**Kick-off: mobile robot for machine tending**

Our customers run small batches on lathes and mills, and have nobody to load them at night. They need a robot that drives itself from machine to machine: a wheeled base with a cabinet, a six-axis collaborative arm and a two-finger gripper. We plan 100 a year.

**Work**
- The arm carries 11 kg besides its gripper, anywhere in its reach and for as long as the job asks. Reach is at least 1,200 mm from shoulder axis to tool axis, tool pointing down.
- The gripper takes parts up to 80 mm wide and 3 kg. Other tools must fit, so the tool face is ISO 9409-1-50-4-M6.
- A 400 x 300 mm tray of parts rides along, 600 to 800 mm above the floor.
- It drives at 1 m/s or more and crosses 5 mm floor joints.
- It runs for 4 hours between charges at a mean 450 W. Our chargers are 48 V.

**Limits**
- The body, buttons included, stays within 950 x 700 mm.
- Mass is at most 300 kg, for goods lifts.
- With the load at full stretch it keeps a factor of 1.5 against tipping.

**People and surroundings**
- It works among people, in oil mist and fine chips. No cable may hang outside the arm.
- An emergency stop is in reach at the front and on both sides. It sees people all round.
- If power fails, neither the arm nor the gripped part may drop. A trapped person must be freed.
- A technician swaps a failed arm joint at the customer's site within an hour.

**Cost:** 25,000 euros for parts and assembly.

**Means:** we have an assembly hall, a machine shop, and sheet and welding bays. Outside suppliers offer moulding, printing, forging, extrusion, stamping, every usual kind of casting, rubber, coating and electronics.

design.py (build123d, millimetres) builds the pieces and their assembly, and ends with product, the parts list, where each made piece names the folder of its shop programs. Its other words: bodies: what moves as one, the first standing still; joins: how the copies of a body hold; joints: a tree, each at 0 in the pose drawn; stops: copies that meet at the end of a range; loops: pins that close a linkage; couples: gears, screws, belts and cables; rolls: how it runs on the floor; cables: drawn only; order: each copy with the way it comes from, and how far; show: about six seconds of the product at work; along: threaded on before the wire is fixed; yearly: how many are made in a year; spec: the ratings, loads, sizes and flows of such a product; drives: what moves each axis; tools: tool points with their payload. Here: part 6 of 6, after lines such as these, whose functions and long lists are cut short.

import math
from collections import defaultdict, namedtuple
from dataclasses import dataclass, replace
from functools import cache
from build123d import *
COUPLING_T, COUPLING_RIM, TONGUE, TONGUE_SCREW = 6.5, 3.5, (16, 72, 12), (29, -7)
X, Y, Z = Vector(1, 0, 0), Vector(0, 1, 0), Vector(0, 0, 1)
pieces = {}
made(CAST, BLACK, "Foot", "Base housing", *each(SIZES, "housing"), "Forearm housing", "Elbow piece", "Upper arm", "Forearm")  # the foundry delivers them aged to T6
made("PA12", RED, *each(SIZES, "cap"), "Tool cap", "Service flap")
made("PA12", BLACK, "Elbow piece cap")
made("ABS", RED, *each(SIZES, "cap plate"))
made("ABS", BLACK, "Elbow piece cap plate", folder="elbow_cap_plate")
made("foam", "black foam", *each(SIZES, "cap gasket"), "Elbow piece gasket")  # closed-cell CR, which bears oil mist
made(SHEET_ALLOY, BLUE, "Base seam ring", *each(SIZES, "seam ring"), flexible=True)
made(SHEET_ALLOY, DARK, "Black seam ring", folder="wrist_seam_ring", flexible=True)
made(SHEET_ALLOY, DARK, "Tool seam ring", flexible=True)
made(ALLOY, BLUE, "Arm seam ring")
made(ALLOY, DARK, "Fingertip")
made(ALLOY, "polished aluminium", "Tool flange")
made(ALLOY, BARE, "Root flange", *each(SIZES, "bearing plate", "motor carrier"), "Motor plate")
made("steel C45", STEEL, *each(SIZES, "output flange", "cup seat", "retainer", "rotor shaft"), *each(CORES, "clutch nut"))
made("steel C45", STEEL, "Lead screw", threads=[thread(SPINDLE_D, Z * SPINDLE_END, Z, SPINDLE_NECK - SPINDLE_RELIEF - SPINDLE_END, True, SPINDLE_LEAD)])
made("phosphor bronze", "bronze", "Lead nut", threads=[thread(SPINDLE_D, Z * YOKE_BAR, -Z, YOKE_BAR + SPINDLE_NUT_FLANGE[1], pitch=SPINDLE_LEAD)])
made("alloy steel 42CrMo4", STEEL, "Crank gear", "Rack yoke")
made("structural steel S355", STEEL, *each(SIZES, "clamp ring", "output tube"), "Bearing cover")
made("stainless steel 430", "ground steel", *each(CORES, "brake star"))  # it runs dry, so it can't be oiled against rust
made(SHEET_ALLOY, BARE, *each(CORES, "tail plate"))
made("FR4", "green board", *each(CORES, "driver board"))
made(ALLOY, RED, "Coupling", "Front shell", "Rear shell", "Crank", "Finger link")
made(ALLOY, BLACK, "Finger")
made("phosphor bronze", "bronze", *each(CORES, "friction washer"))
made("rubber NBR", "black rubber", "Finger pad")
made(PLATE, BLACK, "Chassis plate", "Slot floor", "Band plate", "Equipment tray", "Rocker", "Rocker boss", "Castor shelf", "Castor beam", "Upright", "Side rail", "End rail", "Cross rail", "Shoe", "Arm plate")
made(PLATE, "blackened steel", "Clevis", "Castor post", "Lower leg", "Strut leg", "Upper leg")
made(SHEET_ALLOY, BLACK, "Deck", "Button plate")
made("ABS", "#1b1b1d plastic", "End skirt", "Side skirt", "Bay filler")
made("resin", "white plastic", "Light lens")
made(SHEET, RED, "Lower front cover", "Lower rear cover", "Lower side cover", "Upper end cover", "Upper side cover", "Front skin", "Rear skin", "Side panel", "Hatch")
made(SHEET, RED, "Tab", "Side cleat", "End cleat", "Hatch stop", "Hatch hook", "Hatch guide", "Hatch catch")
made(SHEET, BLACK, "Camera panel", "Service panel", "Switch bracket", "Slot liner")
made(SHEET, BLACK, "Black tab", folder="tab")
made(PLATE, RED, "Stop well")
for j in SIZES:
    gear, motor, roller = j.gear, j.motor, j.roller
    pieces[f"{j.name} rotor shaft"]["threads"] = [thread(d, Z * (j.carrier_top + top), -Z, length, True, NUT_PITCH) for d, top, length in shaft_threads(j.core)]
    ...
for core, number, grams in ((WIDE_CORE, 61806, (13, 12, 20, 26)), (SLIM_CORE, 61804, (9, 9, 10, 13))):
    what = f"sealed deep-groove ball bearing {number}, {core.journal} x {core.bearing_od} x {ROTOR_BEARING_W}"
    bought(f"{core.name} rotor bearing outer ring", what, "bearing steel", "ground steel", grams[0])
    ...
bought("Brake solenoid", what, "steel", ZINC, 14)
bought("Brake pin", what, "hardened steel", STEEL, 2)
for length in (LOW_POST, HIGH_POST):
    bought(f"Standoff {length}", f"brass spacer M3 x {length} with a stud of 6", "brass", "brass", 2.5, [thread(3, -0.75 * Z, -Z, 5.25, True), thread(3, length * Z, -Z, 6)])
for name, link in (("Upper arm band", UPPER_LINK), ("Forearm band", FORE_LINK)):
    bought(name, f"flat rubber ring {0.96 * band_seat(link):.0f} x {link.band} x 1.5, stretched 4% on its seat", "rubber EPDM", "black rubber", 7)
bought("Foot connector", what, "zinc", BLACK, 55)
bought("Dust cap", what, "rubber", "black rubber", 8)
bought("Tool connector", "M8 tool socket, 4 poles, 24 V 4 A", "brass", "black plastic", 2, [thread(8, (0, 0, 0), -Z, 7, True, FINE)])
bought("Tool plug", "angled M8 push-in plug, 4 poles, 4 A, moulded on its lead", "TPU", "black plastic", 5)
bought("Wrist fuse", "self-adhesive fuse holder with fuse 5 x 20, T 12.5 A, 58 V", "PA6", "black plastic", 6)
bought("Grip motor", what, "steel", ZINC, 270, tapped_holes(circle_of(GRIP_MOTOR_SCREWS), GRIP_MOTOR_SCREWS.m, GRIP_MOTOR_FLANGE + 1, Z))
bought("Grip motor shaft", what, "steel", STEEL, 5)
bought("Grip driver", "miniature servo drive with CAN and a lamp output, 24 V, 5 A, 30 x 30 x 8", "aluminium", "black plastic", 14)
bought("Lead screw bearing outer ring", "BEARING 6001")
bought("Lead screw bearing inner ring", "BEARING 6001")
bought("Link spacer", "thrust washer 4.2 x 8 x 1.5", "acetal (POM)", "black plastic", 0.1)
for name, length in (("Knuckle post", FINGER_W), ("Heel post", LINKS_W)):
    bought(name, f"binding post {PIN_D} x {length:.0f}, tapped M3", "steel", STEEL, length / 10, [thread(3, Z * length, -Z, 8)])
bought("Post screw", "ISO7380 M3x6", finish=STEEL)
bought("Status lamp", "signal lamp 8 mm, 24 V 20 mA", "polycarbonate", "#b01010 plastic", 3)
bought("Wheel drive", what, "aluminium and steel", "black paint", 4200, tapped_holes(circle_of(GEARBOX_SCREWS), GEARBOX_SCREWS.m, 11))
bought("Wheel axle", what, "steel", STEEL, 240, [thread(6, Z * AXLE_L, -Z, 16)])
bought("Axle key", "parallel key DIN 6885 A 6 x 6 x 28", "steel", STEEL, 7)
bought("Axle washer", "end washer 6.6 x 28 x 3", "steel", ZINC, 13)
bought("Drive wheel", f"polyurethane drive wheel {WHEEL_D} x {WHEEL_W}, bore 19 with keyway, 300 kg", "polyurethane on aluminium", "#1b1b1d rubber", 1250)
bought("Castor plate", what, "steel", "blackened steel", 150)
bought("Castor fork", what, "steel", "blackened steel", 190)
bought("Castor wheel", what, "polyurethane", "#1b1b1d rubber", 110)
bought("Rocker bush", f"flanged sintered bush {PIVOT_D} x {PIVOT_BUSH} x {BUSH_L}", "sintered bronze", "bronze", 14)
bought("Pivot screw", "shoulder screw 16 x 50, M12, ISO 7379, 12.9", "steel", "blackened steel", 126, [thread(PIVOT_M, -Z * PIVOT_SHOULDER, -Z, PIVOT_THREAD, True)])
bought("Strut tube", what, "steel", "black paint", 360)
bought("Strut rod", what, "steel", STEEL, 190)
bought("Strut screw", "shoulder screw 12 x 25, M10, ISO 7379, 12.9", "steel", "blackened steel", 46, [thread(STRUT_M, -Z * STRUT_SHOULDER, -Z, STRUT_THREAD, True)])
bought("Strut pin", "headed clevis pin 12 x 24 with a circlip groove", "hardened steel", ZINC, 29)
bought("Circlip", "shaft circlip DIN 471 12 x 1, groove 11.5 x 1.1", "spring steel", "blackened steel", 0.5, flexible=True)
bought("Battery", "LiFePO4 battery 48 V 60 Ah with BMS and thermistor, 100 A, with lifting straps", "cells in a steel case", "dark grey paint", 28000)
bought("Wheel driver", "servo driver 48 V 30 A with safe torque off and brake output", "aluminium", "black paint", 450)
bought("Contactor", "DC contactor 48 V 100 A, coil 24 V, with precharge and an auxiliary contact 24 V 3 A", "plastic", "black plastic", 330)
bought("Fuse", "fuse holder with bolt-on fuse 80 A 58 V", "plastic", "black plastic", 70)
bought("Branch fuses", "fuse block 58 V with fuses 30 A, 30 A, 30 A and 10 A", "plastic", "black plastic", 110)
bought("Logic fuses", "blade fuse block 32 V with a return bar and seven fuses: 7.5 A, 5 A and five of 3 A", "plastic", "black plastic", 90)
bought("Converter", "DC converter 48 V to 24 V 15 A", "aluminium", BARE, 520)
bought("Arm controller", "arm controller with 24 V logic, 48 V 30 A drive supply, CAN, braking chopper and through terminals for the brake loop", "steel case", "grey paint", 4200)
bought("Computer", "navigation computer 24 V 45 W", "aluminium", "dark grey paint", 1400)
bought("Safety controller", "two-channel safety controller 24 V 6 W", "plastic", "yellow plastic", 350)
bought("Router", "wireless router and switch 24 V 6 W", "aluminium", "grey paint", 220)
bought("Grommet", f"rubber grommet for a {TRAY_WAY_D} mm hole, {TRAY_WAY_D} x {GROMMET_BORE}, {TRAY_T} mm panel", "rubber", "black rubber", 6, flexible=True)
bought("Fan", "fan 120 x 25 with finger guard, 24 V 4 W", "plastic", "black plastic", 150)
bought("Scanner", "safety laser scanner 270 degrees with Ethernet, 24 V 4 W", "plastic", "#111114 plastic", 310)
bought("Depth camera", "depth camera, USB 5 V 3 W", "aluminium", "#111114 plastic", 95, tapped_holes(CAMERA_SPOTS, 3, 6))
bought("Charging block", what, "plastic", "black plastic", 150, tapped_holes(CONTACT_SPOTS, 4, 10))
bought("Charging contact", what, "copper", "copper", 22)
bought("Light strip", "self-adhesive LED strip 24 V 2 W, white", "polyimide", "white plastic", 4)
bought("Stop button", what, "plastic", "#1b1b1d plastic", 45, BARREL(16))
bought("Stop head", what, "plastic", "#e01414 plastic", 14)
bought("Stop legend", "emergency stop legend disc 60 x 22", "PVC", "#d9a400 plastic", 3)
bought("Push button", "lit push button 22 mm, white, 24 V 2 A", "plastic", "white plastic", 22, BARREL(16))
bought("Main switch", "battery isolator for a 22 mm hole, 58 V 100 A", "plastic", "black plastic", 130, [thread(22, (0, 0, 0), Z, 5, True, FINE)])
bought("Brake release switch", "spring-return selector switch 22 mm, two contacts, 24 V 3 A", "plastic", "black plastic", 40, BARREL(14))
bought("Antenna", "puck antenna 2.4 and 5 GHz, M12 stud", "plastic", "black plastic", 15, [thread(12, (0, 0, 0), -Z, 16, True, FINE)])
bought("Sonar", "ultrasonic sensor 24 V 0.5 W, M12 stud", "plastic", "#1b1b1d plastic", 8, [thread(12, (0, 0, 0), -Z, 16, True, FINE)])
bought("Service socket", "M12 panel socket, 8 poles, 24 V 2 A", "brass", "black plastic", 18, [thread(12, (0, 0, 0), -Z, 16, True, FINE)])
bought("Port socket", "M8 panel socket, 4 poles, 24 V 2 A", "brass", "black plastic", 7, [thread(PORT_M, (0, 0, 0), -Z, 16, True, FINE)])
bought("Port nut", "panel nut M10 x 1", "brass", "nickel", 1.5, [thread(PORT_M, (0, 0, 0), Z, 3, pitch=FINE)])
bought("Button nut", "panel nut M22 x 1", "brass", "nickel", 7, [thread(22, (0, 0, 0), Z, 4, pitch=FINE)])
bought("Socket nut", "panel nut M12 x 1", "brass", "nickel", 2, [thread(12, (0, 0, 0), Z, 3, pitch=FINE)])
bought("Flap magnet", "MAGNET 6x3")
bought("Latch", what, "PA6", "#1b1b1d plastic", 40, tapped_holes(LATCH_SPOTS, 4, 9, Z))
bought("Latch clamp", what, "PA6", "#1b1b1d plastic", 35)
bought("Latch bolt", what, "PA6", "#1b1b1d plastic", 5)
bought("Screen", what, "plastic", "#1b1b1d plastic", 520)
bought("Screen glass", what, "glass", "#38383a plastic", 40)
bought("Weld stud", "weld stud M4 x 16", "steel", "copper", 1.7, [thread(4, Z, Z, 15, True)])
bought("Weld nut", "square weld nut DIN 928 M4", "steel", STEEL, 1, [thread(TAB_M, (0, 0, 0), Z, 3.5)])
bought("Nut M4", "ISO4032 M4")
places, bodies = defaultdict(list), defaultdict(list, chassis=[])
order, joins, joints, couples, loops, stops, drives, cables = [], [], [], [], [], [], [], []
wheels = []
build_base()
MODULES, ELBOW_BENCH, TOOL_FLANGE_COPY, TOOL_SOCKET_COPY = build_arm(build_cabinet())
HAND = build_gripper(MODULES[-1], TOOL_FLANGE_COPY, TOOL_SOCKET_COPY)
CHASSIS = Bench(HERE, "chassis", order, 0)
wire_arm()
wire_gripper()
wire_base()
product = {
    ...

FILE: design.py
    "pieces": pieces,
    "bodies": dict(bodies),
    "joins": joins,  # glue between round seats is retaining compound; every screw of the arm, the gripper and the running gear has threadlocker
    "joints": joints,
    "stops": stops,
    "loops": loops,
    "couples": couples,
    # Rated is the lesser of the reducer's average-torque limit (281, 140, 51 N m) and the motor's rated torque through 100 to 1 at 75% (300, 142, 45); peak is the reducer's repeated peak.
    # The rated load at full stretch asks 310 N m of J2, 10% over its rating, and 137 of J3; the shoulder's housing has no room for a larger gear.
    # The controller limits momentum: with the rated load at full reach J1 and J2 run at 45 deg/s and 45 deg/s2 (29 N m on J1) at most.
    # A power failure in motion can slew the base, which then finds its place anew by the scanners.
    # The base drives only with the arm drawn in over the deck.
    "drives": drives,
    "tools": [{"on": TOOL_FLANGE_COPY, "at": HAND.point(Z * COUPLING_T), "payload_kg": 11}],  # the arm's, on top of the gripper's 1.6 kg; plain pads hold 3 kg of it
    "rolls": {"along": [-1, 0, 0], "wheels": wheels},  # straight ahead only; the robot steers by the difference of its two wheels
    # 48 V: battery (60 Ah, 100 A), 80 A fuse, main switch, two contactors in series, branch fuses; then two wheel drivers and the arm controller (30 A each).
    # 48 V in the arm: red and black, single PTFE cores from board to board through each hollow shaft. Up to J3 they are 4 mm2, and the controller limits them to 25 A;
    #   the wrists have 1.5 mm2 behind the 12.5 A fuse in the elbow piece.
    # Each joint's board drives its motor (three orange cores: 2.5 mm2 for 16 A, 23 A peak; in the wrists 0.75 mm2 for 4.2 A, 6.5 A peak) and its brake solenoid (white),
    #   and carries the heads that read both magnet rings. All its plugs stand on its top.
    # 24 V, 15 A: the converter, on its own fuse ahead of the contactors, feeds the logic fuses by 2.5 mm2. Each branch (blue) has its fuse: arm controller 7.5 A and computer 5 A (1 mm2);
    #   safety controller, router, each wheel driver and the brake release switch 3 A (0.5 mm2).
    # 24 V, 5 A: the arm controller's fused output, in the grey cable with the CAN pair and the brake loop (2 x 0.5 and 4 x 0.14 mm2). It keeps boards, encoders and tool alive through a stop.
    #   The six boards take 0.4 A of it, and the tool socket up to 3.5 A. It reaches no brake.
    # Brakes: each board makes its solenoid's 24 V (0.13 A) from the 48 V behind the contactors. The brake loop (white, then grey) runs through the auxiliary contacts of both
    #   contactors, and works a second switch in each solenoid's lead, past the processor.
    # The gripper plugs into the tool socket. Its driver takes 3.5 A at most, and serves motor (orange; 2 A, and 5 A while it squeezes), encoder (green) and lamp.
    # Wheel drivers: motor (orange), encoder and brake (green), the strut's release (white) on the brake output, CAN from the computer and safe torque off from the safety controller (grey).
    # The brake release switch (white) puts 24 V on both wheel brakes and struts only while it is held; its second contact (yellow) makes the safety controller bar driving.
    # Safety controller: three stop buttons, two scanners and the pendant's stop and hold-to-run key (yellow), three reset buttons and both contactors' coils (white).
    # At any stop the drives ramp down; one second later the contactors drop, which cuts motors and solenoids together. If power fails in motion, the stars slip in their clutches.
    # To free a person, the hold-to-run key closes the contactors, the drives unload the brake pins, and the arm is led away at low speed.
    # Computer: screen, fan, two depth cameras, four sonars, four corner lights, the battery's BMS. Router (green): computer, both controllers, both scanners' data, four sockets and two antennas.
    # Charging: the two rear contacts lead to the charge port of the battery's BMS, which keeps them dead until it is docked.
    "cables": cables,
    "order": order,
    "show": [
        {"move": {"roll": -500}, "seconds": 1.2},
        {"move": {"J1": 90, "J2": -41, "J3": 38, "J4": -3, "J5": 25, "J6": 90}, "seconds": 1.2},
        {"move": {"J2": -50, "J3": 31, "J4": -19}, "seconds": 0.5},
        {"move": {"grip": 2740}, "seconds": 0.7},
        {"move": {"J2": -41, "J3": 38, "J4": -3}, "seconds": 0.4},
        {"move": {"J1": 28, "J2": 4, "J3": -5, "J4": -1, "J5": 0, "J6": -28}, "seconds": 1},
        {"move": {"J2": -12, "J3": -14, "J4": -26}, "seconds": 0.5},
        {"move": {"grip": 0}, "seconds": 0.7},
        {"move": {"J1": 0, "J2": 0, "J3": 0, "J4": 0, "J6": 0}, "seconds": 0.7},
    ],
    "spec": {"grams": 200000, "volts": 48, "watts": 450, "run_hours": 4},
}
